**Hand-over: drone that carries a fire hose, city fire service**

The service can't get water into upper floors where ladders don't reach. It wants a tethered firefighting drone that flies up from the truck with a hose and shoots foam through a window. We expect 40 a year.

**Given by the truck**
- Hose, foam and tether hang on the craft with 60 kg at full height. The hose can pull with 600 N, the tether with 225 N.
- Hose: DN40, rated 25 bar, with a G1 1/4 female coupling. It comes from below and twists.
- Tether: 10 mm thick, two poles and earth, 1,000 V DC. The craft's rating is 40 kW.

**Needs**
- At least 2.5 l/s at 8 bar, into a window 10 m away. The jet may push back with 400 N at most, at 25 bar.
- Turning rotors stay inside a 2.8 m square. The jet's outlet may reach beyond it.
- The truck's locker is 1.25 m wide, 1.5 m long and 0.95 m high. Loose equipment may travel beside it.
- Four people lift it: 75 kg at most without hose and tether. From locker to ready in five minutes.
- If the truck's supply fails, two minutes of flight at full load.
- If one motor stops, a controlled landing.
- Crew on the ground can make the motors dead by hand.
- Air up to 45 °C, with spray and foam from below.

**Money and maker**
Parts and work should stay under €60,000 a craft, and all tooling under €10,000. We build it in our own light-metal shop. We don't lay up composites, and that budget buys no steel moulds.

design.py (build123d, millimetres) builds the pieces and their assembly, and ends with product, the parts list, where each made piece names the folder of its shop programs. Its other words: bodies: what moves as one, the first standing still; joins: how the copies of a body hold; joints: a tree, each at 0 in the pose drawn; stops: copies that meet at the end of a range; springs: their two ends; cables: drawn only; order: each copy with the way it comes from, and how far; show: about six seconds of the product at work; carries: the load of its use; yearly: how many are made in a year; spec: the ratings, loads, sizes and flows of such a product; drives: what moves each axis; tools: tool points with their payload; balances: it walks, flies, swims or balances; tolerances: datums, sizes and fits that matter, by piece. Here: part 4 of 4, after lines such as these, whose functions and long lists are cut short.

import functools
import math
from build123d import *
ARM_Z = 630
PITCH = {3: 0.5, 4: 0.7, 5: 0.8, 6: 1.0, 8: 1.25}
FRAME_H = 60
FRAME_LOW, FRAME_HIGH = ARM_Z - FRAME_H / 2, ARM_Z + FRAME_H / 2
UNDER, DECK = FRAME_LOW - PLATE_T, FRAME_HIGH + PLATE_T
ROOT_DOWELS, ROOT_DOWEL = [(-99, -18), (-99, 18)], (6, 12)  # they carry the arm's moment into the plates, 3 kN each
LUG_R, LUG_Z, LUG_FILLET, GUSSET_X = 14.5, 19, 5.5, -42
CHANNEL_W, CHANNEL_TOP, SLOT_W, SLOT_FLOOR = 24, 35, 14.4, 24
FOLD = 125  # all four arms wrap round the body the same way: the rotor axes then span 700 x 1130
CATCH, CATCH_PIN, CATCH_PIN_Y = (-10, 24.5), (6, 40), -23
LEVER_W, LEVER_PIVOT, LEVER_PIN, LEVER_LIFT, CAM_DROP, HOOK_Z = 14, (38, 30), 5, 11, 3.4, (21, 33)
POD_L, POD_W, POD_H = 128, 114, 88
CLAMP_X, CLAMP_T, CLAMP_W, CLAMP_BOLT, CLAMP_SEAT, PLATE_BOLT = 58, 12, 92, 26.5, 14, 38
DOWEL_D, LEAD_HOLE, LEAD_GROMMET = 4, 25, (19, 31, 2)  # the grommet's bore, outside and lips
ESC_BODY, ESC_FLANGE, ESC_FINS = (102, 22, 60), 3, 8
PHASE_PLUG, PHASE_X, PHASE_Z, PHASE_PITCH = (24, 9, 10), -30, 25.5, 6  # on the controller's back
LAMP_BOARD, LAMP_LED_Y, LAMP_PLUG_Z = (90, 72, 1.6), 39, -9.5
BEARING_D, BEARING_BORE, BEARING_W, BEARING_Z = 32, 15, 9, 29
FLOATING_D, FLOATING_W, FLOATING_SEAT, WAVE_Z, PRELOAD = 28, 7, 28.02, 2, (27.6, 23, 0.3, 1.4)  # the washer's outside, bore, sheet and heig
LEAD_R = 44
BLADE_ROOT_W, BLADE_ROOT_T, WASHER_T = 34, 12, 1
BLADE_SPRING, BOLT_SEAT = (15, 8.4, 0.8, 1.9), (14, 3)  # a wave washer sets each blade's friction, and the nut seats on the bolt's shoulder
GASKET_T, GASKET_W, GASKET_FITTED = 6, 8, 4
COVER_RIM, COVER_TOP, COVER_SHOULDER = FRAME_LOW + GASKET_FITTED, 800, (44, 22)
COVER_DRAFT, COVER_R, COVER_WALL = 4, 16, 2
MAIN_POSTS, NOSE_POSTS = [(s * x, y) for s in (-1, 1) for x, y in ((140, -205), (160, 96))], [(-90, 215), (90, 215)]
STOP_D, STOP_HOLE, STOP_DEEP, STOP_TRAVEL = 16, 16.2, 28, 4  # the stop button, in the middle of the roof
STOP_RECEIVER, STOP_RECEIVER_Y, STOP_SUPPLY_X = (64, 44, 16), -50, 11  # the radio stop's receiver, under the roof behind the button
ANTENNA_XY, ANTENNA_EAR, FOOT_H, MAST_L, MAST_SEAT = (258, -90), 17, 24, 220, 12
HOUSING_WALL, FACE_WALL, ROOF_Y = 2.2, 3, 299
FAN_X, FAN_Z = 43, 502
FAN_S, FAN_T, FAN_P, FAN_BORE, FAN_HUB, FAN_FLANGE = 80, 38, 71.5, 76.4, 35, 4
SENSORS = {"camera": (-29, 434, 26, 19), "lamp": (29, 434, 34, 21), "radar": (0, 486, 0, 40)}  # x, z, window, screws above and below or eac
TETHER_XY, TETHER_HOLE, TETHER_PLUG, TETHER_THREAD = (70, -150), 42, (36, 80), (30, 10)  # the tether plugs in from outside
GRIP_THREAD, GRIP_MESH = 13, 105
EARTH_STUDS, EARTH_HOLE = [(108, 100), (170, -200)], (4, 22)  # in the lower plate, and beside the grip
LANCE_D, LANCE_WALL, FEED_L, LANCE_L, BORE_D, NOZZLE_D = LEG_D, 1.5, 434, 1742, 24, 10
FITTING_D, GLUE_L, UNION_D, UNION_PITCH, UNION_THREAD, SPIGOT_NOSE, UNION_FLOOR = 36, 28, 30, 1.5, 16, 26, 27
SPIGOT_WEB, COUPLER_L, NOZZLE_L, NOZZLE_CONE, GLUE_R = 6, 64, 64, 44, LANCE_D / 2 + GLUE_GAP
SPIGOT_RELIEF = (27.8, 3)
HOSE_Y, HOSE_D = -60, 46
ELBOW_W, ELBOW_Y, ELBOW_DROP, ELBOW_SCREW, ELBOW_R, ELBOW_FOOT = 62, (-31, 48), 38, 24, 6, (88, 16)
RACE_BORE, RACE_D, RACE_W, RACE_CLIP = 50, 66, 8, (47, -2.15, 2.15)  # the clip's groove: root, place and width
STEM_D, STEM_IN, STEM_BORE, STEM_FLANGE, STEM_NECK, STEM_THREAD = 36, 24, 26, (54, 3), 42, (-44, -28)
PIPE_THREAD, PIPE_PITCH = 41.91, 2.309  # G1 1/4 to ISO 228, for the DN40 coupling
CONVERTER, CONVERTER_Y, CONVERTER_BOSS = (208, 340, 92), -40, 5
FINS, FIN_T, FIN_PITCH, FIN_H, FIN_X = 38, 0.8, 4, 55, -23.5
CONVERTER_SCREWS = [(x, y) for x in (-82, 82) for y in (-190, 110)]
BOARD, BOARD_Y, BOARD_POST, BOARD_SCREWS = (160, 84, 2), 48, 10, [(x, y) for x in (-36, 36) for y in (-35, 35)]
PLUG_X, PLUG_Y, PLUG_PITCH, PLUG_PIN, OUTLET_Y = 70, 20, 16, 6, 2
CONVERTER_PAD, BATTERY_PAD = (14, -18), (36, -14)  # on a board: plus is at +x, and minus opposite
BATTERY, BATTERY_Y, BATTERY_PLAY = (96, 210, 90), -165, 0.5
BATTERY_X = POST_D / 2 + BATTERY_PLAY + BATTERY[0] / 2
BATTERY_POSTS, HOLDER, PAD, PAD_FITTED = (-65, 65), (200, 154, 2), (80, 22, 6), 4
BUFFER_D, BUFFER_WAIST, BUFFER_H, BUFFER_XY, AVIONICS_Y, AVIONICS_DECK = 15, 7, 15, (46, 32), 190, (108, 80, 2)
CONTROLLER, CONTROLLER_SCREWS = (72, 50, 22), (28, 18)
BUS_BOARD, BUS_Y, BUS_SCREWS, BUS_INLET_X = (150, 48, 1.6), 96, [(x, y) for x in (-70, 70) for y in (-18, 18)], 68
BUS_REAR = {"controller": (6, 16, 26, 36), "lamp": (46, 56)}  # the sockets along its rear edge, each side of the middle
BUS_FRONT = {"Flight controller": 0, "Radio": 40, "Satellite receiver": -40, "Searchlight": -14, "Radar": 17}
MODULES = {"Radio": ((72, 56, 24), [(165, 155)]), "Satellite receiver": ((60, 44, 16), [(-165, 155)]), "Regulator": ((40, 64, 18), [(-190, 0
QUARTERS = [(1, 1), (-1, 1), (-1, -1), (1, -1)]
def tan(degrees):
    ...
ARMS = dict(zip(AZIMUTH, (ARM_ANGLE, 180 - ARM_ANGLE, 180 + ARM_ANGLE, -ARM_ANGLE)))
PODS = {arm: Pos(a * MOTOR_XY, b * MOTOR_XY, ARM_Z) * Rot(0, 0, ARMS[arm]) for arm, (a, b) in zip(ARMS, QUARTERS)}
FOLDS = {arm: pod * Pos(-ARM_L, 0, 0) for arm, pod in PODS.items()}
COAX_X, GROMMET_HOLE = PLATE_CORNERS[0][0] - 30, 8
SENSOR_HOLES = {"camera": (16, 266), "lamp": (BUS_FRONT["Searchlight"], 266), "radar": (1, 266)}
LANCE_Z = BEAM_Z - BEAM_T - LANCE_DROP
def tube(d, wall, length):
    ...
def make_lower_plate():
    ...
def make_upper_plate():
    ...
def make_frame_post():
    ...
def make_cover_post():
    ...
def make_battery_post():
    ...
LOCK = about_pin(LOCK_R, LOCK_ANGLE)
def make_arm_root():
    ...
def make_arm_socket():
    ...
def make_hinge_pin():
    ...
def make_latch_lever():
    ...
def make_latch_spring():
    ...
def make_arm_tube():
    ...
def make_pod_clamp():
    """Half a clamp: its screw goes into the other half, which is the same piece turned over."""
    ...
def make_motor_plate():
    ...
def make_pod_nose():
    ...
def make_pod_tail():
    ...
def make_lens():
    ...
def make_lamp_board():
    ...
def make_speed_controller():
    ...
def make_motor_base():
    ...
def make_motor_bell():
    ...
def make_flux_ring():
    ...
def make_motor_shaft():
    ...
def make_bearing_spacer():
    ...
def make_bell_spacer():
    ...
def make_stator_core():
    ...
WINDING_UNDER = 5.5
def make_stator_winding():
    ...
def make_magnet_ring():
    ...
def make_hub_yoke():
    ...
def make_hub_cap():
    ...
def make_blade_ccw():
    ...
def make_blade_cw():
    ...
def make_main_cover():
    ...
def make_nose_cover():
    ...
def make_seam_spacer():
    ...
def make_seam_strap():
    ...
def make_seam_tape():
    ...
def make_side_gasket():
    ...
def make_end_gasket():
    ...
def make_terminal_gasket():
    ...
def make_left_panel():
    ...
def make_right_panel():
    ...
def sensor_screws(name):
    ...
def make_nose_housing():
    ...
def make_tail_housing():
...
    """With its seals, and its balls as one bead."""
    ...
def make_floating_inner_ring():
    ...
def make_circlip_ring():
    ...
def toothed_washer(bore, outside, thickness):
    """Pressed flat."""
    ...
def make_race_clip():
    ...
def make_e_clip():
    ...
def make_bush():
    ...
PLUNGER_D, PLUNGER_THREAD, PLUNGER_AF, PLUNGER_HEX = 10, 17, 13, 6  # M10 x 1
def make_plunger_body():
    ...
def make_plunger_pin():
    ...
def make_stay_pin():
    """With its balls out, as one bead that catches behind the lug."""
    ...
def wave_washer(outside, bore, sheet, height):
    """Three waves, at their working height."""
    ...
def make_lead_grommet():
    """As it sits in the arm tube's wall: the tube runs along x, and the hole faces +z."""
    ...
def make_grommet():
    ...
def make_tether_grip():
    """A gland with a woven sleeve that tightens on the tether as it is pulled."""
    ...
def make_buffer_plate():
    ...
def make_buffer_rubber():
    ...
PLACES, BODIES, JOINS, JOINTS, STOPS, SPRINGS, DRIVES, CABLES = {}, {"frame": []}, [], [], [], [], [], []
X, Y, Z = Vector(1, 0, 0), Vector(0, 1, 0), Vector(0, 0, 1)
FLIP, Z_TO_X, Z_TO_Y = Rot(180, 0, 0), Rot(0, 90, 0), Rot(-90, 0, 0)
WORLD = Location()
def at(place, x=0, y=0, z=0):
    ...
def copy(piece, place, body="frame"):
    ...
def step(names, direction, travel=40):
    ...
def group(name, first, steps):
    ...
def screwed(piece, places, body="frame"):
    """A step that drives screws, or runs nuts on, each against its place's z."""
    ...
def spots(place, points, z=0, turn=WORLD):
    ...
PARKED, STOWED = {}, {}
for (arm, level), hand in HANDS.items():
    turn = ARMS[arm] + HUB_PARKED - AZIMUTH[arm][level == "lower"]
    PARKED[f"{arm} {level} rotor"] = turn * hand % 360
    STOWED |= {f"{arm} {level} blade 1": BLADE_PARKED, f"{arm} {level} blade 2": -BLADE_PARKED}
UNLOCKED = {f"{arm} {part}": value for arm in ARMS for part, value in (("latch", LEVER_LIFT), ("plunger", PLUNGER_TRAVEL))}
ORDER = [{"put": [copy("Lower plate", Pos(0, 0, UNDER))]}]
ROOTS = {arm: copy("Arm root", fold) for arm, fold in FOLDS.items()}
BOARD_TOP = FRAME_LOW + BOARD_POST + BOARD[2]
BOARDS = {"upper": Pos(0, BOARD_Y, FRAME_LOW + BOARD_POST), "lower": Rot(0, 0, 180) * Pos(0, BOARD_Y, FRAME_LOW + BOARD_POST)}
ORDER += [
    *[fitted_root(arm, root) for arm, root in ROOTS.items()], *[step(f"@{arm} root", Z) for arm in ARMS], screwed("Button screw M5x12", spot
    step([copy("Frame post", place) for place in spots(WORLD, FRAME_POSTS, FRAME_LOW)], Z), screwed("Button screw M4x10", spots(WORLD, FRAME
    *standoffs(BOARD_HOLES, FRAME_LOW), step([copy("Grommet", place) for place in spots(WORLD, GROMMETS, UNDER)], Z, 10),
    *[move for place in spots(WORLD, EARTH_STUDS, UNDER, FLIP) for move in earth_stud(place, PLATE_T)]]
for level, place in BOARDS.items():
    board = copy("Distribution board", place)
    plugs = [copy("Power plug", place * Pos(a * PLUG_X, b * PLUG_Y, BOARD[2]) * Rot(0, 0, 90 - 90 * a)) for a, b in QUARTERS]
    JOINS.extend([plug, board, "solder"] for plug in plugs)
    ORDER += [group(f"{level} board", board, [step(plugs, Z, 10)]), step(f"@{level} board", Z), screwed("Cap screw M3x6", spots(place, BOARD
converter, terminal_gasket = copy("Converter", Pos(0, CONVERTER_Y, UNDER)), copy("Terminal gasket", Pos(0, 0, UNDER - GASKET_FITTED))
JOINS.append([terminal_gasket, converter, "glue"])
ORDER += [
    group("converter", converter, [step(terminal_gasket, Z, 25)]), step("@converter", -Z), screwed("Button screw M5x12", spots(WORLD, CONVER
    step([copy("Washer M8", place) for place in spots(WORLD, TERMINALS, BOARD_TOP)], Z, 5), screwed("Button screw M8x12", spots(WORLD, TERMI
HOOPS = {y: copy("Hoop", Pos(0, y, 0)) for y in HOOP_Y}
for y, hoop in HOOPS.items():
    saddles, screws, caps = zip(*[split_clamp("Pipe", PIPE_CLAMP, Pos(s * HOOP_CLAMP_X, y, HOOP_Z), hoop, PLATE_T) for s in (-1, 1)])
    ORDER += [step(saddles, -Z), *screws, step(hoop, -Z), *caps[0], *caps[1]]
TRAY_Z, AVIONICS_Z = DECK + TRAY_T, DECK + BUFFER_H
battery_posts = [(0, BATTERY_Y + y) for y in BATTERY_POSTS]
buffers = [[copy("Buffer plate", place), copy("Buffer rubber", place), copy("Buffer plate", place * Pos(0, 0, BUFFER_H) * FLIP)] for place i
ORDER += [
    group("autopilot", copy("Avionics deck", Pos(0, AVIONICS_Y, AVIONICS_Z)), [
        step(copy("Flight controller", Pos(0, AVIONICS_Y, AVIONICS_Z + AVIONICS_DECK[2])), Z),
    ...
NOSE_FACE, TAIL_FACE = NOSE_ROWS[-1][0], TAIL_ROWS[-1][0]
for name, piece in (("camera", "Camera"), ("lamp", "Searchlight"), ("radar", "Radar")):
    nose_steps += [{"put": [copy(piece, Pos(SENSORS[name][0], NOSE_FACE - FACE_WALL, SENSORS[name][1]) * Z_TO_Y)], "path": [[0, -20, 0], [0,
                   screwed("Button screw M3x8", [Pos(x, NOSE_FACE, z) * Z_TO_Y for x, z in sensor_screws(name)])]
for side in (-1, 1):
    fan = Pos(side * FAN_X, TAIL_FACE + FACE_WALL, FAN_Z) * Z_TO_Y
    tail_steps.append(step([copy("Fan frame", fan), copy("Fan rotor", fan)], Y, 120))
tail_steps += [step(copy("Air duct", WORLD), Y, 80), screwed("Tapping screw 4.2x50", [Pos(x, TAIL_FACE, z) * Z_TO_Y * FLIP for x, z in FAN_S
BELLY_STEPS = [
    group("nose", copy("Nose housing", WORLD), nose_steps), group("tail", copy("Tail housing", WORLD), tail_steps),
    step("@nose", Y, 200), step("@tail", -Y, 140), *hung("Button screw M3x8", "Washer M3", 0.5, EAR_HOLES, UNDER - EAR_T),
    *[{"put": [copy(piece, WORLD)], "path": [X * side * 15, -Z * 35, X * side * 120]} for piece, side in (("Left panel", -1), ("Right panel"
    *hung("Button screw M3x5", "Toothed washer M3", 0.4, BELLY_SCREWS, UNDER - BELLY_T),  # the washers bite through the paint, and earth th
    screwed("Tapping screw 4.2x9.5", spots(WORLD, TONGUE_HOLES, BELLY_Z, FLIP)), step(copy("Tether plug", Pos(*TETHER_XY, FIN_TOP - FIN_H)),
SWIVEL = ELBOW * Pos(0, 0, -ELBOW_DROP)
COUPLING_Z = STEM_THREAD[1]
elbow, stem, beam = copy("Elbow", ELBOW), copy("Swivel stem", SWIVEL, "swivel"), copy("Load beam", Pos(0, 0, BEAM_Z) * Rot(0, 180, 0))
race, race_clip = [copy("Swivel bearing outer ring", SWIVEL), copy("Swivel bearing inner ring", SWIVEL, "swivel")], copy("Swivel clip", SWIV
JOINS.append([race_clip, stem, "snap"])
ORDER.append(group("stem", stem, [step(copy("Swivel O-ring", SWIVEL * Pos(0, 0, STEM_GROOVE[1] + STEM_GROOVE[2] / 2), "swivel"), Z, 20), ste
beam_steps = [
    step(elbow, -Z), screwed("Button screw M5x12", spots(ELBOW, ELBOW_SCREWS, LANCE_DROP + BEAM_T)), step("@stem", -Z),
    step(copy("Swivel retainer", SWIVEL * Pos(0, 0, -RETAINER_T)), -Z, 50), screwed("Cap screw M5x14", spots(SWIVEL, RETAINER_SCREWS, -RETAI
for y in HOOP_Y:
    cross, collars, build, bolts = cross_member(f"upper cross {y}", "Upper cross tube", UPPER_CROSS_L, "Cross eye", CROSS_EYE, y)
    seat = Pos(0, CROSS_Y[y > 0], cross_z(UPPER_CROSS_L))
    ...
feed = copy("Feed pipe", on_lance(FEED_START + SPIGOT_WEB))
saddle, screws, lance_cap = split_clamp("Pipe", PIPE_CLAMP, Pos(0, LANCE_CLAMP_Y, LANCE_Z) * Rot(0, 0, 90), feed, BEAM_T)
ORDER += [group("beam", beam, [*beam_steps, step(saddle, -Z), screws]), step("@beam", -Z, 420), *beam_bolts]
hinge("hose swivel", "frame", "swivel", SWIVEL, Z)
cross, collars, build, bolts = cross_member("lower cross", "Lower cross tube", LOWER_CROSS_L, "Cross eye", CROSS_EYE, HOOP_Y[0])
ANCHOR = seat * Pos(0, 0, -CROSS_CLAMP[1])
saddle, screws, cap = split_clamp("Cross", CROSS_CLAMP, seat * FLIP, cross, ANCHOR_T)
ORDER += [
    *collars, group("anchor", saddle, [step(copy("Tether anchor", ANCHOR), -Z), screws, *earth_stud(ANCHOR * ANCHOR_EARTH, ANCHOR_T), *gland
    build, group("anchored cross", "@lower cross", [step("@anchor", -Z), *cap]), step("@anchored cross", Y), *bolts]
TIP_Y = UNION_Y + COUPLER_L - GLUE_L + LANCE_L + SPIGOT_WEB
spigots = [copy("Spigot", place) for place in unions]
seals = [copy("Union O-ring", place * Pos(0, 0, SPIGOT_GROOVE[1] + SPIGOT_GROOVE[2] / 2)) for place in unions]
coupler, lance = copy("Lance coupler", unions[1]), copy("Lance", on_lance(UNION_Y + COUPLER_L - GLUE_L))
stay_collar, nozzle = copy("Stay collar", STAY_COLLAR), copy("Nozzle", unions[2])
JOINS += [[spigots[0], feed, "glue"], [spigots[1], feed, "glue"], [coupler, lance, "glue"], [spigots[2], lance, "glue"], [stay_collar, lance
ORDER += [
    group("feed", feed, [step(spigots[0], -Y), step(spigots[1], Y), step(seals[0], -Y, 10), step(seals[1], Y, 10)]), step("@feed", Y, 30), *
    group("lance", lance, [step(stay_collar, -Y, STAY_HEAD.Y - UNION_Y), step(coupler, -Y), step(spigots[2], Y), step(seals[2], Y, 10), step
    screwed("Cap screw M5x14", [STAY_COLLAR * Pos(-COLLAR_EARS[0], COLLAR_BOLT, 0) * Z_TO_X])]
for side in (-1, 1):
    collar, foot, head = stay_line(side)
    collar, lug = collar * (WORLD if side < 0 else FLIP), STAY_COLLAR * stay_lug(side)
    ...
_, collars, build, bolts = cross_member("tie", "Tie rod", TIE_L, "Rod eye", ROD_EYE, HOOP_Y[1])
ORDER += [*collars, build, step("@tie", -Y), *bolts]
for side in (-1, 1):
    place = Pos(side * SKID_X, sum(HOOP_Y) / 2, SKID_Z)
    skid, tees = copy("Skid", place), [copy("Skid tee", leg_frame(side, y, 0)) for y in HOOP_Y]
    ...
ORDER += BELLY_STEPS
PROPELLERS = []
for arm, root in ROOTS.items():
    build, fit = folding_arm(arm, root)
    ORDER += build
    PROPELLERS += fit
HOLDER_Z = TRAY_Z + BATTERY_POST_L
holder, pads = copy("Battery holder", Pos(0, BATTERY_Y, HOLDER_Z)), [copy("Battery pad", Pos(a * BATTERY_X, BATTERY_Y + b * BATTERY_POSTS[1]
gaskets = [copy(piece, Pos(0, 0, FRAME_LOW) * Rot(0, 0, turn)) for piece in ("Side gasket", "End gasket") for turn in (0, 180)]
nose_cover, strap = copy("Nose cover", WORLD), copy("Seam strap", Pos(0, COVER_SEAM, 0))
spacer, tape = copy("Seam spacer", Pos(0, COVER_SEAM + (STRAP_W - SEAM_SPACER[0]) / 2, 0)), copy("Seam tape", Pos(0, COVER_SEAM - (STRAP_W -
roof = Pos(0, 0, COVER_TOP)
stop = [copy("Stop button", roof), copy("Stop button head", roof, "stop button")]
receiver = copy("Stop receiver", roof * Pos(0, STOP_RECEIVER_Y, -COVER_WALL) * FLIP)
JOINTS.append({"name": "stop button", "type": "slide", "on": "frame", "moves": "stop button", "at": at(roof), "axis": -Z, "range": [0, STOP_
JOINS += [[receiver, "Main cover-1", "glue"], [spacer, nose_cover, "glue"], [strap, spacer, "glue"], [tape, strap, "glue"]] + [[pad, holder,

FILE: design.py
ORDER += [
    step([copy("Battery", Pos(s * BATTERY_X, BATTERY_Y, TRAY_Z) * Rot(0, 0, 90 - 90 * s)) for s in (-1, 1)], Z, 100),
    group("holder", holder, [step(pads, -Z)]), step("@holder", Z), screwed("Button screw M5x12", spots(WORLD, battery_posts, HOLDER_Z + HOLDER[2])),
    step(gaskets, Z, 20), group("nose cover", nose_cover, [step(spacer, -Z, 200), step(strap, -Z, 200), step(tape, Z, 200)]), step("@nose cover", Z, 200),
    group("main cover", copy("Main cover", WORLD), [step(stop, Z), step(copy("Stop button nut", roof * Pos(0, 0, -COVER_WALL - 4)), -Z, 30), step(receiver, -Z, 30)]), step("@main cover", Z, 200),
    step([copy("Cover washer", place) for place in spots(WORLD, MAIN_POSTS + NOSE_POSTS, COVER_TOP)], Z, 5), screwed("Button screw M4x10", spots(WORLD, MAIN_POSTS + NOSE_POSTS, COVER_TOP + 1))]
MAST_Z = FRAME_LOW + FOOT_H - MAST_SEAT
for side in (-1, 1):
    place = Pos(side * ANTENNA_XY[0], ANTENNA_XY[1], 0)
    foot, mast, puck = copy("Antenna foot", place * Pos(0, 0, FRAME_LOW)), copy("Antenna mast", place * Pos(0, 0, MAST_Z)), copy("Antenna", place * Pos(0, 0, MAST_Z + MAST_L))
    JOINS += [[mast, foot, "glue"], [puck, mast, "glue"]]
    ORDER += [step(foot, Z, 15), screwed("Antenna nut", [place * Pos(0, 0, UNDER) * FLIP]), step(mast, Z, 15), step(puck, Z, 15)]
COUPLING = SWIVEL * Pos(0, 0, COUPLING_Z)  # its halves part with a quarter turn, but go on here as one unit
ORDER += [*PROPELLERS, step([copy("Coupling half", COUPLING, "swivel"), copy("Hose end", COUPLING * Pos(0, 0, -COUPLING_L), "swivel")], -Z, 25)]


# ---------------------------------------------------------------- cables
# Tether: 1000 V DC, 46 A at most, two poles of 4 mm2 and earth, from the truck's isolated supply and insulation monitor through the mesh grip to a
#   plug under the fused converter. Its case is earthed, and bonded to the lower plate and to the grip's anchor. The truck's stop opens
#   the tether and shuts the foam valve; the craft then has three minutes on its batteries to land.
# Motor bus: 75 V, 290 to 400 A in hover, 530 A at most from the converter, whose posts are bolted to the boards. Each 18-cell battery (225 A) joins it
#   through a battery switch: that pre-charges the controllers, feeds the bus through an ideal diode, and charges the pack at 9 A at most.
#   The stop button on the roof opens the enable loops of the converter and of both switches, each with a contact of its own: the bus is then dead, whatever the software does.
#   The stop receiver's three latching contacts lie in series with the button's, over one six-core lead. Only the coded command of the guarded
#   hand-held button opens them, never a lost signal or supply. The dead bus no longer feeds the receiver: to close them again it needs 12 V
#   from outside at its supply plug, with the roof button pressed.
#   One distribution board feeds the four upper controllers, the other the four lower: 10 mm2 pairs, each with a 125 A fuse and a plug,
#   36 to 56 A in hover and 110 A for seconds. The pairs and a signal lead are potted into each 150 A controller; its motor plugs into its back.
#   The motors have no brake or encoder: the air slows them, and the controllers read the rotor's place from the phases.
#   The controllers coast and never feed back, since the converter and the ideal diodes pass current one way only.
#   Every lead to an arm lies in a loose bow between the plates, which gives the 100 mm that the fold draws out at most.
#   The switches' feeds are soldered into the boards; small plugs on leads are not drawn
# Low voltage: two regulators, each on the fused outlet of one board. Each gives the flight controller a 5 V supply of its own, and 12 V to
#   the bus board, where radio, satellite receiver, searchlight, radar, stop receiver and the four lamp boards have a fuse each. The converter runs its own fans.
# Signals: every speed controller has a throttle line of its own from the flight controller, and the radar a serial pair, across the bus board.
#   Radio and receiver hang on the flight controller, the camera on the radio, and the two antennas on the receiver.

def lead(d, finish, corners, body="frame"):
    """A cable along straight runs between corners, rounded at a radius of a little over three diameters. A corner may name its body."""
    bodies, points = zip(*[c if isinstance(c, tuple) and len(c) == 2 else (body, c) for c in corners])
    points = [Vector(p) for p in points]
    runs = [(b - a).normalized() for a, b in zip(points, points[1:])]
    through = [[bodies[0], points[0], runs[0]]]
    for on, point, before, after in zip(bodies[1:], points[1:], runs, runs[1:]):
        reach = 3.1 * d * tan(before.get_angle(after) / 2)
        through += [[on, point - before * reach, before], [on, point + after * reach, after]] if reach > 0.2 else [[on, point, after]]
    CABLES.append({"d": d, "finish": finish, "through": through + [[bodies[-1], points[-1], runs[-1]]]})


POLARITY = ((1, "red rubber"), (-1, "black rubber"))
PLUG_ROW, PLUG_Z, FEED_Z = DECK + 8, BOARD_TOP + PLUG[2] / 2, DECK + 15
BUS_ROWS, BUS_Z = [BUS_Y + s * (BUS_BOARD[1] / 2 - 1) for s in (-1, 1)], DECK + BOARD_POST + BUS_BOARD[2] + 2
AUTOPILOT_Z, AUTOPILOT_ROWS = AVIONICS_Z + AVIONICS_DECK[2] + 8, [AVIONICS_Y + s * (CONTROLLER[1] / 2 + 3) for s in (-1, 1)]
DROP_Y = 42  # where the signal leads go down through the deck
BOW_X = -260  # on an arm's axis: where the bow of its leads turns toward the root
STOP_LOOP, STOP_LOOP_Z = 140, (758, 740)  # a service loop in the stop button's leads: the main cover lifts clear of its posts before they are unplugged


def from_bus(x, z):
    """From a socket on the bus board's rear edge down to that level between the plates."""
    return [(x, BUS_ROWS[0], BUS_Z), (x, DROP_Y, BUS_Z), (x, DROP_Y, z)]


def to_bus(hole, x):
    """From a hole in the nose, under the avionics deck, to a socket on the bus board's front edge."""
    return [(*hole, PLUG_ROW), (x, 148, PLUG_ROW), (x, 133, BUS_Z), (x, BUS_ROWS[1], BUS_Z)]


def from_stop(x):
    """From a contact of the stop button, forward under the roof and back along the service loop."""
    upper, lower = STOP_LOOP_Z
    return [(x, 0, COVER_TOP - STOP_DEEP), (x, 0, upper), (x, STOP_LOOP, upper), (x, STOP_LOOP, lower), (x, 0, lower)]


for arm, (a, b) in zip(ARMS, QUARTERS):
    fold, pod, body = FOLDS[arm], PODS[arm], f"{arm} arm"
    down_arm = lambda y, z: [at(fold, BOW_X, y, z), at(fold, -100, y, z), (body, at(fold, 100, y, z))]
    for level, flank in (("upper", 1), ("lower", -1)):
        to_controller = lambda z: [(body, at(pod, 0, 5 * flank, z)), (body, at(pod, 0, (CLAMP_W / 2 - ESC_BODY[1]) * flank, z))]
        for pole, finish in POLARITY:
            pin = -a * pole  # plus is a plug's rear pin on the right side of the craft, and its front pin on the left
            y, x = flank * BOARD_Y + b * PLUG_Y + pin * PLUG_PITCH / 2, 156 + 14 * (flank != b) + 14 * (flank != b and b > 0) + 3.5 * pin * -b
            lead(6, finish, [(a * (PLUG_X + PLUG[0] - PLUG_PIN), y, PLUG_Z), (a * x, y, PLUG_Z), (a * x, b * 150, ARM_Z + 3.3 * pole), *down_arm(5 * flank, 3.3 * pole), *to_controller(3.3 * pole)])
        k = 2 * (b < 0) + (flank < 0)
        x, z = a * (178 + 3 * k), 636 + 3 * k
        lead(2.5, "white rubber", [*from_bus(a * BUS_REAR["controller"][k], z), (x, DROP_Y, z), (x, b * 165, z), *down_arm(5 * flank, 8), *to_controller(8)])
        turn = pod * (WORLD if flank > 0 else FLIP)
        for k, finish in ((-1, "red rubber"), (0, "yellow rubber"), (1, "blue rubber")):  # 100 long: the plug is mated before the controller goes in
            y, x = k * PHASE_PITCH, PHASE_X + k * PHASE_PITCH
            lead(5, finish, [at(turn, LEAD_R, y, POD_H / 2 + WINDING_UNDER), at(turn, LEAD_R, y, PHASE_Z), at(turn, 15, y - 9, PHASE_Z), at(turn, x, y - 9, PHASE_Z), at(turn, x, CLAMP_W / 2 - ESC_BODY[1] - PHASE_PLUG[2], PHASE_Z)], body)
    x, z = a * (170 + 3 * (b < 0)), 648 + 3 * (b < 0)
    lead(2.5, "grey rubber", [*from_bus(a * BUS_REAR["lamp"][b < 0], z), (x, DROP_Y, z), (x, b * 165, z), *down_arm(0, LAMP_PLUG_Z), (body, at(pod, POD_L / 2, 0, LAMP_PLUG_Z))])
for side, board in zip((1, -1), BOARDS.values()):
    (_, length, height), (switch_x, switch_y) = MODULES["Battery switch"][0], MODULES["Battery switch"][1][side < 0]  # on the left for the front board, on the right for the rear one
    for pole, finish in POLARITY:
        pad, x, y, z = at(board, pole * BATTERY_PAD[0], BATTERY_PAD[1], BOARD[2]), switch_x + 8 * pole, BATTERY_Y + 11 * pole, TRAY_Z + BATTERY_PLUG_Z
        lead(9, finish, [(-side * (BATTERY_X + BATTERY[0] / 2 + BATTERY_PLUG), y, z), (switch_x, y, z), (switch_x, y, DECK + height)])
        lead(9, finish, [(x, switch_y + length / 2, FEED_Z), (x, pad.Y - side * 20 * (pole > 0), FEED_Z), (pad.X, pad.Y, FEED_Z), pad])
    x, y = -side * 4.5, switch_y + 30
    lead(2.5, "yellow rubber", [*from_stop(x), (switch_x, -30, STOP_LOOP_Z[1]), (switch_x, y, 730), (switch_x, y, DECK + height)])
    row, x, outlet = MODULES["Regulator"][0][1] / 2 + 3, MODULES["Regulator"][1][side > 0][0], at(board, 0, OUTLET_Y, BOARD[2])
    lead(4, "black rubber", [outlet, (0, outlet.Y, 628), (0, side * 38, 645), (0, side * 38, 696), (side * 150, -54, 696), (x, -54, PLUG_ROW), (x, -row, PLUG_ROW)])
    lead(4, "orange rubber", [(x - side * 6, row, PLUG_ROW), (x - side * 6, 60, PLUG_ROW), (side * 100, 80, 705), (side * BUS_INLET_X, BUS_Y, 705), (side * BUS_INLET_X, BUS_Y, BUS_Z)])
    lead(3, "orange rubber", [(x + side * 6, row, PLUG_ROW), (x + side * 6, 75, PLUG_ROW), (side * 185, 115, 696), (side * 60, 142, 696), (side * 12, 142, AUTOPILOT_Z), (side * 12, AUTOPILOT_ROWS[0], AUTOPILOT_Z)])
    unit = "Radio" if side > 0 else "Satellite receiver"
    row, x = MODULES[unit][1][0][1] - MODULES[unit][0][1] / 2 - 3, BUS_FRONT[unit]
    lead(3, "orange rubber", [(side * 165, row, PLUG_ROW), (side * 165, 108, PLUG_ROW), (side * 100, 108, PLUG_ROW), (side * 80, 134, BUS_Z), (x, 134, BUS_Z), (x, BUS_ROWS[1], BUS_Z)])
    lead(2.5, "white rubber", [(side * 150, row, PLUG_ROW), (side * 150, 114, PLUG_ROW), (side * 112, 114, PLUG_ROW), (side * 100, 146, AUTOPILOT_Z), (side * 24, 146, AUTOPILOT_Z), (side * 24, AUTOPILOT_ROWS[0], AUTOPILOT_Z)])
    x, y, z = side * FAN_X, DUCT_Y[0] - FAN_T / 2, FAN_Z + FAN_S / 2
    lead(3, "black rubber", [(x, CONVERTER_Y - CONVERTER[1] / 2, z + 11), (x, y, z + 11), (x, y, z)])
    x, y = side * ANTENNA_XY[0], ANTENNA_XY[1]
    over = [(-200, 204, 690), (-182, 204, PLUG_ROW), (-182, 180, PLUG_ROW)] if side < 0 else [(150, 0, 712), (-115, 110, 712), (-115, 204, 690), (-150, 204, PLUG_ROW), (-150, 180, PLUG_ROW)]
    lead(2.8, "black rubber", [(x, y, MAST_Z + MAST_L), (x, y, 574), (side * COAX_X, y, 574), (side * COAX_X, y, 700), *over])
lead(2.5, "yellow rubber", [*from_stop(0), (0, 0, UNDER - GASKET_FITTED)])
x, y, z, (upper, lower) = STOP_SUPPLY_X, STOP_RECEIVER_Y + 10, COVER_TOP - COVER_WALL - STOP_RECEIVER[2], STOP_LOOP_Z
lead(4, "yellow rubber", [(0, -5, COVER_TOP - STOP_DEEP), (0, -5, 757), (0, y, 757), (0, y, z)])
lead(2.5, "orange rubber", [(x, BUS_ROWS[0], BUS_Z), (x, 58, BUS_Z), (x, 58, lower), (x, STOP_LOOP, lower), (x, STOP_LOOP, upper), (x, y, upper), (x, y, z)])
lead(4, "white rubber", [(0, BUS_ROWS[1], BUS_Z), (0, 133, BUS_Z), (0, 146, AUTOPILOT_Z), (0, AUTOPILOT_ROWS[0], AUTOPILOT_Z)])
ends = {"camera": [(*SENSOR_HOLES["camera"], AUTOPILOT_Z), (160, 232, AUTOPILOT_Z), (160, 215, PLUG_ROW), (160, 186, PLUG_ROW)],
        "lamp": to_bus(SENSOR_HOLES["lamp"], BUS_FRONT["Searchlight"]),
        "radar": to_bus(SENSOR_HOLES["radar"], BUS_FRONT["Radar"])}
for name, end in ends.items():
    back = Vector(SENSORS[name][0], NOSE_FACE - FACE_WALL - SENSOR_SIZES[name][2], SENSORS[name][1])
    lead(4, "black rubber", [back, back - Y * 25, (*SENSOR_HOLES[name], 550), *end])
grip = ANCHOR * ANCHOR_FACE
lead(10, "black rubber", [(*TETHER_XY, FIN_TOP - FIN_H - TETHER_PLUG[1]), (*TETHER_XY, 135), (-45, -168, 215), at(grip, z=-62), at(grip, z=GRIP_MESH + 15), (367, -177, 88), (640, -100, 5), (1400, 160, 5)])
inner, outer = EARTH_STUDS
lead(4, "#7fbf2a rubber", [(CONVERTER[0] / 2 + 2, inner[1] - 30, 560), (*inner, 560), (*inner, UNDER - 3)])
lead(4, "black rubber", [(*outer, UNDER - 3), (*outer, 560), (255, -222, 520), (290, -222, 270), (120, -222, 240), at(ANCHOR * ANCHOR_EARTH, z=50), at(ANCHOR * ANCHOR_EARTH, z=3)])
# The lay-flat foam hose belongs to the truck: it is coupled empty, lies aside under the craft, and is charged in the air. Its first metre is listed as a cable
lead(HOSE_D, "white fabric", [at(COUPLING, z=-COUPLING_L - HOSE_END_L), (0, HOSE_Y, 60), (0, -145, -900)])


# ---------------------------------------------------------------- what each piece is

def made(folder, material, finish, **more):
    return {"folder": folder, "material": material, "finish": finish, **more}


def bought(name, material, finish, grams, **more):
    return {"bought": name, "material": material, "finish": finish, "grams": grams, **more}


def thread(male, d, pitch, start, end):
    return {"male": male, "d": d, "pitch": pitch, "from": start, "to": end}


def tapped_in(m, points, z, depth):
    return [thread(False, m, PITCH[m], [x, y, z], [x, y, z + depth]) for x, y in points]


def sensor_threads(name):
    return tapped_in(3, [(u - SENSORS[name][0], v - SENSORS[name][1]) for u, v in sensor_screws(name)], 0, -UNIT_THREAD)


AL, AL7, SHEET, STEEL = "aluminium 6061-T6", "aluminium 7075-T6", "aluminium 5052-H32", "stainless steel 303"
BLACK, RED, RED_PAINT, CARBON = "black anodised", "#c8142d anodised", "#d81830 paint", "#17181a anodised"
STATOR = "wound outrunner stator 110 x 35, 36 slots, 0.2 mm laminations, 60 KV, 75 V, 120 A peak"
RACE = "thin section bearing 50 x 66 x 8, four-point, 5 kN, stainless, sealed"
PLUNGER = "index plunger M10x1, pin 5, travel 5, no rest position"
QUICK_COUPLING = "fire hose quick coupling DN40, 2.5 MPa, G1 1/4 female half with seal and hose-tail half"
FAN, BUFFER = "axial fan 80 x 80 x 38, IP68, 12 V 40 W, 225 m3/h, 490 Pa", "waisted silicone gel mount 15 x 15 M4, two tapped holes, 0.7 N/mm, for 30 to 60 g"
STOP = "emergency stop button 16 mm, 30 mm head, twist release, 3 NC, one-piece body, IP65"
UNION = [thread(False, UNION_D, UNION_PITCH, [0, 0, 0], [0, 0, UNION_THREAD])]
PIECES = {
    "Lower plate": made("lower_plate", AL7, CARBON),
    "Upper plate": made("upper_plate", AL7, CARBON),
    "Frame post": made("frame_post", AL, RED),
    "Cover post": made("cover_post", AL, RED),
    "Battery post": made("battery_post", AL, RED),
    "Arm root": made("arm_root", AL7, RED, threads=[thread(False, PLUNGER_D, 1, [LOCK.X, LOCK.Y, LUG_Z], [LOCK.X, LOCK.Y, FRAME_H / 2])]),
    "Arm socket": made("arm_socket", AL7, BLACK),
    "Hinge pin": made("hinge_pin", "stainless steel 420", "stainless steel"),
    "Latch lever": made("latch_lever", AL7, "#3a3b3e anodised"),
    "Latch spring": made("latch_spring", "stainless steel 304", "stainless steel"),
    "Arm tube": made("arm_tube", AL7, CARBON),
    "Pod clamp": made("pod_clamp", AL, BLACK),
    "Motor plate": made("motor_plate", AL7, BLACK),
    "Pod nose": made("pod_nose", "PA12", "#1c1d20 plastic"),
    "Pod tail": made("pod_tail", "PA12", "#1c1d20 plastic"),
    "Green lens": made("lens", "resin", "#35e07a plastic"),
    "Red lens": made("lens", "resin", "#ff3048 plastic"),
    "Lamp board": made("lamp_board", "FR4", "white"),
    "Motor base": made("motor_base", AL, BLACK),
    "Motor bell": made("motor_bell", AL, BLACK),
    "Flux ring": made("flux_ring", "mild steel S235", "black paint"),
    "Motor shaft": made("motor_shaft", STEEL, "stainless steel"),
    "Bearing spacer": made("bearing_spacer", STEEL, "stainless steel"),
    "Bell spacer": made("bell_spacer", STEEL, "stainless steel"),
    "Hub yoke": made("hub_yoke", AL7, BLACK),
    "Hub cap": made("hub_cap", AL7, BLACK),
    "Main cover": made("main_cover", "PC V0", RED_PAINT),
    "Nose cover": made("nose_cover", "PC V0", RED_PAINT),
    "Seam strap": made("seam_strap", "ABS", "black plastic"),
    "Seam spacer": made("seam_spacer", "ABS", "black plastic"),
    "Terminal gasket": made("terminal_gasket", "foam", "black foam"),
    "Side gasket": made("side_gasket", "foam", "black foam"),
    "End gasket": made("end_gasket", "foam", "black foam"),
    "Left panel": made("left_panel", SHEET, "black paint"),
    "Right panel": made("right_panel", SHEET, "black paint"),
    "Air duct": made("air_duct", "PA12", "#141416 plastic"),
    "Nose housing": made("nose_housing", "PA12", "#141416 plastic"),
    "Tail housing": made("tail_housing", "PA12", "#141416 plastic"),
    "Antenna foot": made("antenna_foot", AL, BLACK, threads=[thread(True, FOOT_THREAD, 1, [0, 0, -FOOT_RELIEF[1]], [0, 0, FOOT_OUTSIDE[0][1]])]),
    "Antenna mast": made("antenna_mast", AL7, CARBON),
    "Hoop": made("hoop", AL, RED_PAINT),
    "Skid": made("skid", AL, RED_PAINT),
    "Skid tee": made("skid_tee", AL, RED_PAINT),
    "Skid tip": made("skid_tip", AL, RED),
    "Skid sleeve": made("skid_sleeve", "rubber EPDM", "black rubber"),
    "Pipe saddle": made("pipe_saddle", AL, BLACK),
    "Pipe cap": made("pipe_cap", AL, BLACK),
    "Cross saddle": made("cross_saddle", AL, BLACK),
    "Cross cap": made("cross_cap", AL, BLACK),
    "Leg collar": made("leg_collar", AL, "#8e1226 anodised"),
    "Stay foot": made("stay_foot", AL, "#8e1226 anodised"),
    "Cross eye": made("cross_eye", AL7, BLACK),
    "Rod eye": made("rod_eye", AL7, BLACK),
    "Upper cross tube": made("upper_cross_tube", AL7, CARBON),
    "Lower cross tube": made("lower_cross_tube", AL7, CARBON),
    "Tie rod": made("tie_rod", AL7, CARBON),
    "Stay": made("stay", AL7, CARBON),
    "Load beam": made("load_beam", AL, BLACK),
    "Tether anchor": made("tether_anchor", SHEET, BLACK),
    "Elbow": made("elbow", AL, RED, threads=[thread(False, UNION_D, UNION_PITCH, [0, ELBOW_Y[1], 0], [0, ELBOW_Y[1] - UNION_THREAD, 0])]),
    "Swivel stem": made("swivel_stem", STEEL, "stainless steel", threads=[thread(True, PIPE_THREAD, PIPE_PITCH, [0, 0, STEM_THREAD[1]], [0, 0, STEM_THREAD[0]])]),
    "Swivel retainer": made("swivel_retainer", AL7, RED),
    "Spigot": made("spigot", AL, BLACK, threads=[thread(True, UNION_D, UNION_PITCH, [0, 0, SPIGOT_RELIEF[1]], [0, 0, 13.5])]),
    "Lance coupler": made("lance_coupler", AL, BLACK, threads=UNION),
    "Nozzle": made("nozzle", AL, BLACK, threads=UNION),
    "Feed pipe": made("feed_pipe", AL, BLACK),
    "Lance": made("lance", AL, BLACK),
    "Stay collar": made("stay_collar", AL, BLACK),
    "Distribution board": made("distribution_board", "FR4", "green"),
    "Bus board": made("bus_board", "FR4", "green"),
    "Battery tray": made("battery_tray", SHEET, BLACK),
    "Battery holder": made("battery_holder", AL7, CARBON),
    "Battery pad": made("battery_pad", "foam", "dark grey foam"),
    "Avionics deck": made("avionics_deck", AL7, CARBON),
    "Stator core": bought(STATOR, "electrical steel", "dark grey paint", 767),
    "Stator winding": bought(STATOR, "copper", "copper", 354),
    "Magnet ring": bought("outrunner rotor magnet ring 116 x 111 x 35, 42 poles, N45SH", "neodymium", "nickel", 199),
    "Blade CCW": bought("folding propeller blade 44 x 15 in, counter-clockwise", "carbon fibre", "#1d1d1f plastic", 135),
    "Blade CW": bought("folding propeller blade 44 x 15 in, clockwise", "carbon fibre", "#1d1d1f plastic", 135),
    "Blade washer": bought("PTFE-faced steel thrust washer 8.4 x 28 x 1", "mild steel strip with sintered bronze and PTFE lining", "dark grey steel", 4),
    "Blade spring": bought("wave spring washer DIN137 B 8.4 x 15 x 0.8, for M8", "spring steel", "bright steel", 0.762),
    "Speed controller": bought("brushless speed controller, sensorless, potted, 18S 80 V, 150 A, isolated PWM input, regeneration set off, with supply leads and a motor plug", "aluminium", "#2a2c30 anodised", 290),

    "Converter": bought("isolated tether DC-DC converter, silicon carbide, 1000 V to 75 V, 40 kW, sealed IP67 on a ducted heat sink, with fuse, enable loop, fan supply and over-temperature cut-out", "aluminium", "grey anodised", 12000, threads=[
        *tapped_in(5, [(x, y - CONVERTER_Y) for x, y in CONVERTER_SCREWS], 0, -12), *tapped_in(8, [(x, y - CONVERTER_Y) for x, y in TERMINALS], TERMINAL_H, -TERMINAL_THREAD),
        thread(False, TETHER_THREAD[0], 1.5, *[[TETHER_XY[0], TETHER_XY[1] - CONVERTER_Y, FIN_TOP - FIN_H - UNDER + z] for z in (0, TETHER_THREAD[1] + 3)])]),
    "Tether plug": bought("circular cable plug, two poles and leading earth, 1500 V DC 60 A, IP67, touch-proof, M30 x 1.5 coupling", "pa66", "black plastic", 90, threads=[thread(True, TETHER_THREAD[0], 1.5, [0, 0, 0], [0, 0, TETHER_THREAD[1]])]),
    "Battery switch": bought("solid-state battery switch, 100 V 250 A, with pre-charge, ideal diode, 9 A charge limiter, short-circuit trip and enable loop", "aluminium", "#26282c anodised", 240),
    "Stop button": bought(STOP, "pa6", "yellow plastic", 10, threads=[thread(True, STOP_D, 1, [0, 0, -0.5], [0, 0, -9.5])]),
    "Stop button head": bought(STOP, "pa6", "red plastic", 6),
    "Stop button nut": bought("fixing ring M16 x 1 of the stop button", "pa6", "grey plastic", 1.5, threads=[thread(False, STOP_D, 1, [0, 0, 0], [0, 0, 4])]),
    "Stop receiver": bought("coded radio stop, 12 V 1 W: receiver with three latching contacts, and a hand-held transmitter with a guarded button", "pa6", "grey plastic", 60),
    "Seam tape": bought("self-adhesive closed-cell foam tape 12 x 3, cut to length", "foam EPDM", "black foam", 4, flexible=True),
    "Battery": bought("lithium battery pack 18S 66.6 V 9 Ah, 25 C, with 250 A fuse, protection board and thermistor", "lithium cells", "light grey plastic", 3050),
    "Flight controller": bought("flight controller, two 5 V inputs, 3 W, eight PWM outputs, triple inertial unit, barometer and compass", "aluminium", "#30343a anodised", 110, threads=tapped_in(3, [(a * CONTROLLER_SCREWS[0], b * CONTROLLER_SCREWS[1]) for a, b in QUARTERS], 0, UNIT_THREAD)),
    "Radio": bought("video and command radio, 12 V 8 W, with fan and aerials", "aluminium", "#26282c anodised", 140),
    "Satellite receiver": bought("dual-antenna RTK satellite receiver, 12 V 2 W", "aluminium", "#26282c anodised", 60),
    "Regulator": bought("power module, 80 V to 12 V 8 A and a separate 5 V 3 A, with ideal-diode outputs", "aluminium", "#26282c anodised", 85),
    "Antenna": bought("active RTK satellite antenna, 50 mm, for a 10 mm mast", "ASA", "black plastic", 40),
    "Camera": bought("sealed forward camera, 2 megapixels, 12 V 2 W", "aluminium", "#26282c anodised", 110, threads=sensor_threads("camera")),
    "Searchlight": bought("sealed LED searchlight, 12 V 10 W", "aluminium", "light grey anodised", 120, threads=sensor_threads("lamp")),
    "Radar": bought("sealed 77 GHz ranging radar, 12 V 2 W", "PC", "dark grey plastic", 90, threads=sensor_threads("radar")),
    "Power plug": bought("keyed two-pole board socket with its plug, 7 mm contacts, 80 A steady, 150 A for a minute", "nylon and brass", "yellow plastic", 32),
    "Fan frame": bought(FAN, "pbt, glass-filled", "black plastic", 130),
    "Fan rotor": bought(FAN, "pbt, glass-filled", "dark grey plastic", 90),
    "Coupling half": bought(QUICK_COUPLING, "aluminium", RED, 220, threads=[thread(False, PIPE_THREAD, PIPE_PITCH, [0, 0, 0], [0, 0, -16])]),
    "Hose end": bought(QUICK_COUPLING, "aluminium", "#e8a0a8 anodised", 270),
    "Buffer plate": bought(BUFFER, "zinc steel", "zinc steel", 2.3, threads=tapped_in(4, [(0, 0)], 0, 4)),
    "Buffer rubber": bought(BUFFER, "silicone gel", "grey", 0.7, flexible=True),
    "Locating bearing outer ring": {"bought": "BEARING 6002"},
    "Locating bearing inner ring": {"bought": "BEARING 6002"},
    "Floating bearing outer ring": {"bought": "BEARING 6902"},
    "Floating bearing inner ring": {"bought": "BEARING 6902"},
    "Preload washer": bought("wave spring washer for bearing 6001, 27.6 x 23 x 0.3, 40 N", "spring steel", "bright steel", 0.431, flexible=True),
    "Bore circlip": bought("bore circlip DIN 472 32 x 1.2, groove 33.7 x 1.3", "spring steel", "blackened spring steel", 2.277),
    "Shaft washer": bought("large or penny washer ISO7093 M6, 18 x 1.6, zinc steel", "mild steel", "zinc steel", 2.8),
    "Cover washer": bought("large or penny washer ISO7093 M4, 12 x 1, zinc steel", "mild steel", "zinc steel", 0.8),
    "Hinge bush": bought("flanged composite bush 14 x 16 x 12, flange 22", "mild steel strip with sintered bronze and PTFE lining", "tin-plated steel", 5.58),
    "Hinge clip": {"bought": "DIN6799 12"},
    "Catch pin": bought("hardened dowel pin 6 m6 x 40, stainless C1, ISO 8734", "hardened stainless steel, 50 HRC", "ground steel", 8.8),
    "Root dowel": {"bought": "ISO2338 6x12"},
    "Plunger body": bought(PLUNGER, "zinc steel", "zinc steel", 10, threads=[thread(True, PLUNGER_D, 1, [0, 0, -1], [0, 0, -PLUNGER_THREAD])]),
    "Plunger pin": bought(PLUNGER, "steel pin, blackened, with a pa6 knob", "black", 10),
    "Plunger nut": {"bought": "ISO4035 M10x1", "finish": "blackened steel"},
    "Lead grommet": bought("rubber grommet for a 25 mm hole, bore 19, 2 mm wall, bent to the tube", "rubber EPDM", "black rubber", 3, flexible=True),
    "Lever pin": bought("hardened dowel pin 5 m6 x 24, stainless C1, ISO 8734", "hardened stainless steel, 50 HRC", "ground steel", 3.7),
    "Blade bolt": bought("shoulder screw 8 x 25, M6, ISO 7379, 12.9", "alloy steel 12.9", "blackened steel", 17, threads=[thread(True, BOLT_M, BOLT_PITCH, [0, 0, -BOLT_NECKW], [0, 0, -BOLT_B])]),
    "Pod dowel": {"bought": "ISO2338 4x8"},
    "Stay pin": bought("quick-release ball-lock pin 5, grip 15, stainless", "stainless steel", "stainless steel", 11),
    "Swivel bearing outer ring": bought(RACE, "stainless steel 440C", "ground steel", 37),
    "Swivel bearing inner ring": bought(RACE, "stainless steel 440C", "ground steel", 25.4),
    "Swivel clip": bought("retaining ring for a 50 shaft, 47 x 55 x 2, without lugs, stainless", "stainless spring steel", "stainless steel", 9.7),
    "Swivel O-ring": {"bought": "ORING 31.5x2.5", "material": "rubber NBR"},
    "Union O-ring": {"bought": "ORING 24x1.5", "material": "rubber NBR"},
    "Grommet": bought("open cable grommet, bore 4, for a hole of 8 in 3 mm plate", "rubber EPDM", "black rubber", 0.5),
    "Toothed washer M3": bought("toothed lock washer DIN 6798 A 3.2, 6 x 0.4, stainless", "stainless spring steel", "stainless steel", 0.05),
    "Toothed washer M5": bought("toothed lock washer DIN 6798 A 5.3, 10 x 0.6, stainless", "stainless spring steel", "stainless steel", 0.22),
    "Tether grip": bought("cable gland M16 x 1.5 with long thread and stainless mesh support grip, cable 9 to 11, 1.5 kN", "stainless steel", "dark grey steel", 60, threads=[thread(True, 16, 1.5, [0, 0, 0], [0, 0, -GRIP_THREAD])]),
    "Gland nut": {"bought": "ISO4035 M16x1.5", "finish": "blackened steel"},
    "Antenna nut": {"bought": "ISO4035 M12x1", "finish": "blackened steel"},
    "Board standoff": bought("hexagon standoff M3 x 10, female-female, 5.5 across flats, brass", "brass", "brass", 1.76, threads=tapped_in(3, [(0, 0)], 0, STANDOFF_DEPTH) + tapped_in(3, [(0, 0)], STANDOFF_L, -STANDOFF_DEPTH)),
}
STANDARDS = {"Cap screw": "ISO4762", "Button screw": "ISO7380", "Tapping screw": "TAPPING", "Lock nut": "ISO7040", "Washer": "ISO7089"}
PIECES |= {piece: {"bought": f"{STANDARDS[piece.rpartition(' ')[0]]} {piece.rpartition(' ')[2]}", "finish": "#4a4c50 zinc steel"} for piece in PLACES if piece not in PIECES}


def copies(piece, shape):
    return [place * shape for place in PLACES[piece]]


if __name__ == "__main__":
    assembly = Compound(children=[
        *copies("Lower plate", make_lower_plate()),  # Lower plate
        *copies("Upper plate", make_upper_plate()),  # Upper plate
        *copies("Frame post", make_frame_post()),  # Frame post
        *copies("Cover post", make_cover_post()),  # Cover post
        *copies("Battery post", make_battery_post()),  # Battery post
        *copies("Arm root", make_arm_root()),  # Arm root
        *copies("Arm socket", make_arm_socket()),  # Arm socket
        *copies("Hinge pin", make_hinge_pin()),  # Hinge pin
        *copies("Latch lever", make_latch_lever()),  # Latch lever
        *copies("Latch spring", make_latch_spring()),  # Latch spring
        *copies("Arm tube", make_arm_tube()),  # Arm tube
        *copies("Pod clamp", make_pod_clamp()),  # Pod clamp
        *copies("Motor plate", make_motor_plate()),  # Motor plate
        *copies("Pod nose", make_pod_nose()),  # Pod nose
        *copies("Pod tail", make_pod_tail()),  # Pod tail
        *copies("Green lens", make_lens()),  # Green lens
        *copies("Red lens", make_lens()),  # Red lens
        *copies("Lamp board", make_lamp_board()),  # Lamp board
        *copies("Motor base", make_motor_base()),  # Motor base
        *copies("Motor bell", make_motor_bell()),  # Motor bell
        *copies("Flux ring", make_flux_ring()),  # Flux ring
        *copies("Motor shaft", make_motor_shaft()),  # Motor shaft
        *copies("Bearing spacer", make_bearing_spacer()),  # Bearing spacer
        *copies("Bell spacer", make_bell_spacer()),  # Bell spacer
        *copies("Hub yoke", make_hub_yoke()),  # Hub yoke
        *copies("Hub cap", make_hub_cap()),  # Hub cap
        *copies("Main cover", make_main_cover()),  # Main cover
        *copies("Nose cover", make_nose_cover()),  # Nose cover
        *copies("Seam strap", make_seam_strap()),  # Seam strap
        *copies("Seam spacer", make_seam_spacer()),  # Seam spacer
        *copies("Terminal gasket", make_terminal_gasket()),  # Terminal gasket
        *copies("Side gasket", make_side_gasket()),  # Side gasket
        *copies("End gasket", make_end_gasket()),  # End gasket
        *copies("Left panel", make_left_panel()),  # Left panel
        *copies("Right panel", make_right_panel()),  # Right panel
        *copies("Air duct", make_air_duct()),  # Air duct
        *copies("Nose housing", make_nose_housing()),  # Nose housing
        *copies("Tail housing", make_tail_housing()),  # Tail housing
        *copies("Antenna foot", make_antenna_foot()),  # Antenna foot
        *copies("Antenna mast", make_antenna_mast()),  # Antenna mast
        *copies("Hoop", make_hoop()),  # Hoop
        *copies("Skid", make_skid()),  # Skid
        *copies("Skid tee", make_skid_tee()),  # Skid tee
        *copies("Skid tip", make_skid_tip()),  # Skid tip
        *copies("Skid sleeve", make_skid_sleeve()),  # Skid sleeve
        *copies("Pipe saddle", make_pipe_saddle()),  # Pipe saddle
        *copies("Pipe cap", make_pipe_cap()),  # Pipe cap
        *copies("Cross saddle", make_cross_saddle()),  # Cross saddle
        *copies("Cross cap", make_cross_cap()),  # Cross cap
        *copies("Leg collar", make_leg_collar()),  # Leg collar
        *copies("Stay foot", make_stay_foot()),  # Stay foot
        *copies("Cross eye", make_cross_eye()),  # Cross eye
        *copies("Rod eye", make_rod_eye()),  # Rod eye
        *copies("Upper cross tube", make_upper_cross_tube()),  # Upper cross tube
        *copies("Lower cross tube", make_lower_cross_tube()),  # Lower cross tube
        *copies("Tie rod", make_tie_rod()),  # Tie rod
        *copies("Stay", make_stay()),  # Stay
        *copies("Load beam", make_load_beam()),  # Load beam
        *copies("Tether anchor", make_tether_anchor()),  # Tether anchor
        *copies("Elbow", make_elbow()),  # Elbow
        *copies("Swivel stem", make_swivel_stem()),  # Swivel stem
        *copies("Swivel retainer", make_swivel_retainer()),  # Swivel retainer
        *copies("Spigot", make_spigot()),  # Spigot
        *copies("Lance coupler", make_lance_coupler()),  # Lance coupler
        *copies("Nozzle", make_nozzle()),  # Nozzle
        *copies("Feed pipe", make_feed_pipe()),  # Feed pipe
        *copies("Lance", make_lance()),  # Lance
        *copies("Stay collar", make_stay_collar()),  # Stay collar
        *copies("Distribution board", make_distribution_board()),  # Distribution board
        *copies("Bus board", make_bus_board()),  # Bus board
        *copies("Battery tray", make_battery_tray()),  # Battery tray
        *copies("Battery holder", make_battery_holder()),  # Battery holder
        *copies("Battery pad", make_battery_pad()),  # Battery pad
        *copies("Avionics deck", make_avionics_deck()),  # Avionics deck
        *copies("Stator core", make_stator_core()),  # Stator core
        *copies("Stator winding", make_stator_winding()),  # Stator winding
        *copies("Magnet ring", make_magnet_ring()),  # Magnet ring
        *copies("Blade CCW", make_blade_ccw()),  # Blade CCW
        *copies("Blade CW", make_blade_cw()),  # Blade CW
        *copies("Blade washer", tube(28, 9.8, WASHER_T)),  # Blade washer
        *copies("Speed controller", make_speed_controller()),  # Speed controller
        *copies("Converter", make_converter()),  # Converter
        *copies("Battery", make_battery()),  # Battery
        *copies("Flight controller", make_flight_controller()),  # Flight controller
        *copies("Radio", make_radio()),  # Radio
        *copies("Satellite receiver", make_satellite_receiver()),  # Satellite receiver
        *copies("Regulator", make_regulator()),  # Regulator
        *copies("Antenna", make_antenna()),  # Antenna
        *copies("Camera", make_camera()),  # Camera
        *copies("Searchlight", make_searchlight()),  # Searchlight
        *copies("Radar", make_radar()),  # Radar
        *copies("Power plug", make_power_plug()),  # Power plug
        *copies("Fan frame", make_fan_frame()),  # Fan frame
        *copies("Fan rotor", make_fan_rotor()),  # Fan rotor
        *copies("Coupling half", make_coupling_half()),  # Coupling half
        *copies("Hose end", make_hose_end()),  # Hose end
        *copies("Buffer plate", make_buffer_plate()),  # Buffer plate
        *copies("Buffer rubber", make_buffer_rubber()),  # Buffer rubber
        *copies("Locating bearing outer ring", tube(BEARING_D, 5.5, BEARING_W)),  # Locating bearing outer ring
        *copies("Locating bearing inner ring", tube(20.4, 2.7, BEARING_W)),  # Locating bearing inner ring
        *copies("Floating bearing outer ring", make_floating_outer_ring()),  # Floating bearing outer ring
        *copies("Floating bearing inner ring", make_floating_inner_ring()),  # Floating bearing inner ring
        *copies("Preload washer", wave_washer(*PRELOAD)),  # Preload washer
        *copies("Blade spring", wave_washer(*BLADE_SPRING)),  # Blade spring
        *copies("Bore circlip", make_circlip_ring()),  # Bore circlip
        *copies("Shaft washer", tube(18, 5.8, 1.6)),  # Shaft washer
        *copies("Cover washer", tube(12, 3.85, 1)),  # Cover washer
        *copies("Hinge bush", make_bush()),  # Hinge bush
        *copies("Hinge clip", make_e_clip()),  # Hinge clip
        *copies("Catch pin", dowel(*CATCH_PIN)),  # Catch pin
        *copies("Root dowel", dowel(*ROOT_DOWEL)),  # Root dowel
        *copies("Plunger body", make_plunger_body()),  # Plunger body
        *copies("Plunger pin", make_plunger_pin()),  # Plunger pin
        *copies("Plunger nut", nut(PLUNGER_D, 16, 5)),  # Plunger nut
        *copies("Lead grommet", make_lead_grommet()),  # Lead grommet
        *copies("Lever pin", dowel(LEVER_PIN, CHANNEL_W)),  # Lever pin
        *copies("Blade bolt", make_bolt_screw()),  # Blade bolt
        *copies("Pod dowel", dowel(DOWEL_D, 8)),  # Pod dowel
        *copies("Stay pin", make_stay_pin()),  # Stay pin
        *copies("Swivel bearing outer ring", tube(RACE_D, 4.9, RACE_W)),  # Swivel bearing outer ring
        *copies("Swivel bearing inner ring", tube(RACE_BORE + 5.6, 2.8, RACE_W)),  # Swivel bearing inner ring
        *copies("Swivel clip", make_race_clip()),  # Swivel clip
        *copies("Swivel O-ring", o_ring(31.5, 2.5)),  # Swivel O-ring
        *copies("Union O-ring", o_ring(24, 1.5)),  # Union O-ring
        *copies("Grommet", make_grommet()),  # Grommet
        *copies("Tether plug", make_tether_plug()),  # Tether plug
        *copies("Battery switch", make_battery_switch()),  # Battery switch
        *copies("Stop button", make_stop_body()),  # Stop button
        *copies("Stop button head", make_stop_head()),  # Stop button head
        *copies("Stop button nut", tube(20, 2, 4)),  # Stop button nut
        *copies("Stop receiver", make_stop_receiver()),  # Stop receiver
        *copies("Seam tape", make_seam_tape()),  # Seam tape
        *copies("Toothed washer M3", toothed_washer(3.2, 6, 0.4)),  # Toothed washer M3
        *copies("Toothed washer M5", toothed_washer(5.3, 10, 0.6)),  # Toothed washer M5
        *copies("Tether grip", make_tether_grip()),  # Tether grip
        *copies("Gland nut", nut(16, 24, 8)),  # Gland nut
        *copies("Antenna nut", nut(FOOT_THREAD, 18, 6)),  # Antenna nut
        *copies("Board standoff", make_standoff_standoff()),  # Board standoff
        *copies("Washer M3", tube(7, 1.9, 0.5)),  # Washer M3
        *copies("Washer M6", tube(12, 2.8, 1.6)),  # Washer M6
        *copies("Washer M8", tube(16, 3.8, 1.6)),  # Washer M8
        *copies("Button screw M3x5", button_screw(3, 5)),  # Button screw M3x5
        *copies("Button screw M3x8", button_screw(3, 8)),  # Button screw M3x8
        *copies("Button screw M4x5", button_screw(4, 5)),  # Button screw M4x5
        *copies("Button screw M4x6", button_screw(4, 6)),  # Button screw M4x6
        *copies("Button screw M4x10", button_screw(4, 10)),  # Button screw M4x10
        *copies("Button screw M5x12", button_screw(5, 12)),  # Button screw M5x12
        *copies("Button screw M5x14", button_screw(5, 14)),  # Button screw M5x14
        *copies("Button screw M5x45", button_screw(5, 45)),  # Button screw M5x45
        *copies("Button screw M6x16", button_screw(6, 16)),  # Button screw M6x16
        *copies("Button screw M8x12", button_screw(8, 12)),  # Button screw M8x12
        *copies("Cap screw M3x6", cap_screw(3, 6)),  # Cap screw M3x6
        *copies("Cap screw M3x12", cap_screw(3, 12)),  # Cap screw M3x12
        *copies("Cap screw M4x25", cap_screw(4, 25)),  # Cap screw M4x25
        *copies("Cap screw M5x14", cap_screw(5, 14)),  # Cap screw M5x14
        *copies("Cap screw M5x20", cap_screw(5, 20)),  # Cap screw M5x20
        *copies("Cap screw M5x25", cap_screw(5, 25)),  # Cap screw M5x25
        *copies("Cap screw M5x30", cap_screw(5, 30)),  # Cap screw M5x30
        *copies("Cap screw M5x35", cap_screw(5, 35)),  # Cap screw M5x35
        *copies("Lock nut M5", nut(5, 8, 4.7, 6.2)),  # Lock nut M5
        *copies("Lock nut M6", nut(6, 10, 5.2, 7)),  # Lock nut M6
        *copies("Tapping screw 4.2x9.5", tapping_screw(4.2, 9.5)),  # Tapping screw 4.2x9.5
        *copies("Tapping screw 4.2x50", tapping_screw(4.2, 50)),  # Tapping screw 4.2x50
    ])

product = {
    "name": "Tethered firefighting drone",
    "yearly": 40,
    "pieces": PIECES,
    "bodies": BODIES,
    "joins": JOINS,
    "joints": JOINTS,
    "stops": STOPS,
    "springs": SPRINGS,
    "drives": DRIVES,
    "cables": CABLES,
    "order": ORDER,
    "tolerances": {"together": [["Arm root", "Lower plate"], ["Arm root", "Upper plate"]]},
    "balances": True,  # it flies
    "tools": [{"on": "Hose end-1", "at": at(COUPLING, z=-COUPLING_L - HOSE_END_L), "payload_kg": 60}],  # hose, foam and tether together, all put at the hose
    "carries": [{"on": ["Hose end-1"], "newtons": 600}],
    "show": [
        {"light": True, "seconds": 0.3},
        {"move": {rotor: PARKED[rotor] + 1440 for rotor in PARKED} | {"hose swivel": 180}, "seconds": 2.6, "steady": True},
        {"move": STOWED | UNLOCKED, "seconds": 0.6},
        {"move": {f"{arm} fold": FOLD for arm in ARMS}, "seconds": 1.2},
        {"move": {f"{arm} plunger": 0 for arm in ARMS}, "seconds": 0.2},
        {"move": UNLOCKED, "seconds": 0.2},
        {"move": {f"{arm} fold": 0 for arm in ARMS}, "seconds": 1.2},
        {"move": dict.fromkeys(STOWED | UNLOCKED, 0), "seconds": 0.5}],
    "spec": {
        "grams": 58000,
        "volts": 1000,
        "watts": 40000,
        "flows": [{"of": "water", "bar": 25, "in": at(COUPLING, z=5 - COUPLING_L - HOSE_END_L), "out": [0, TIP_Y + NOZZLE_L - 4, LANCE_Z], "bore": NOZZLE_D - 1}],
        "loads": [{"on": nozzle, "newtons": 400, "way": [0, -1, 0]}, {"in": lance, "bar": 25}, {"on": "Tether grip-1", "newtons": 225, "way": [0, 0, -1]}]},
}
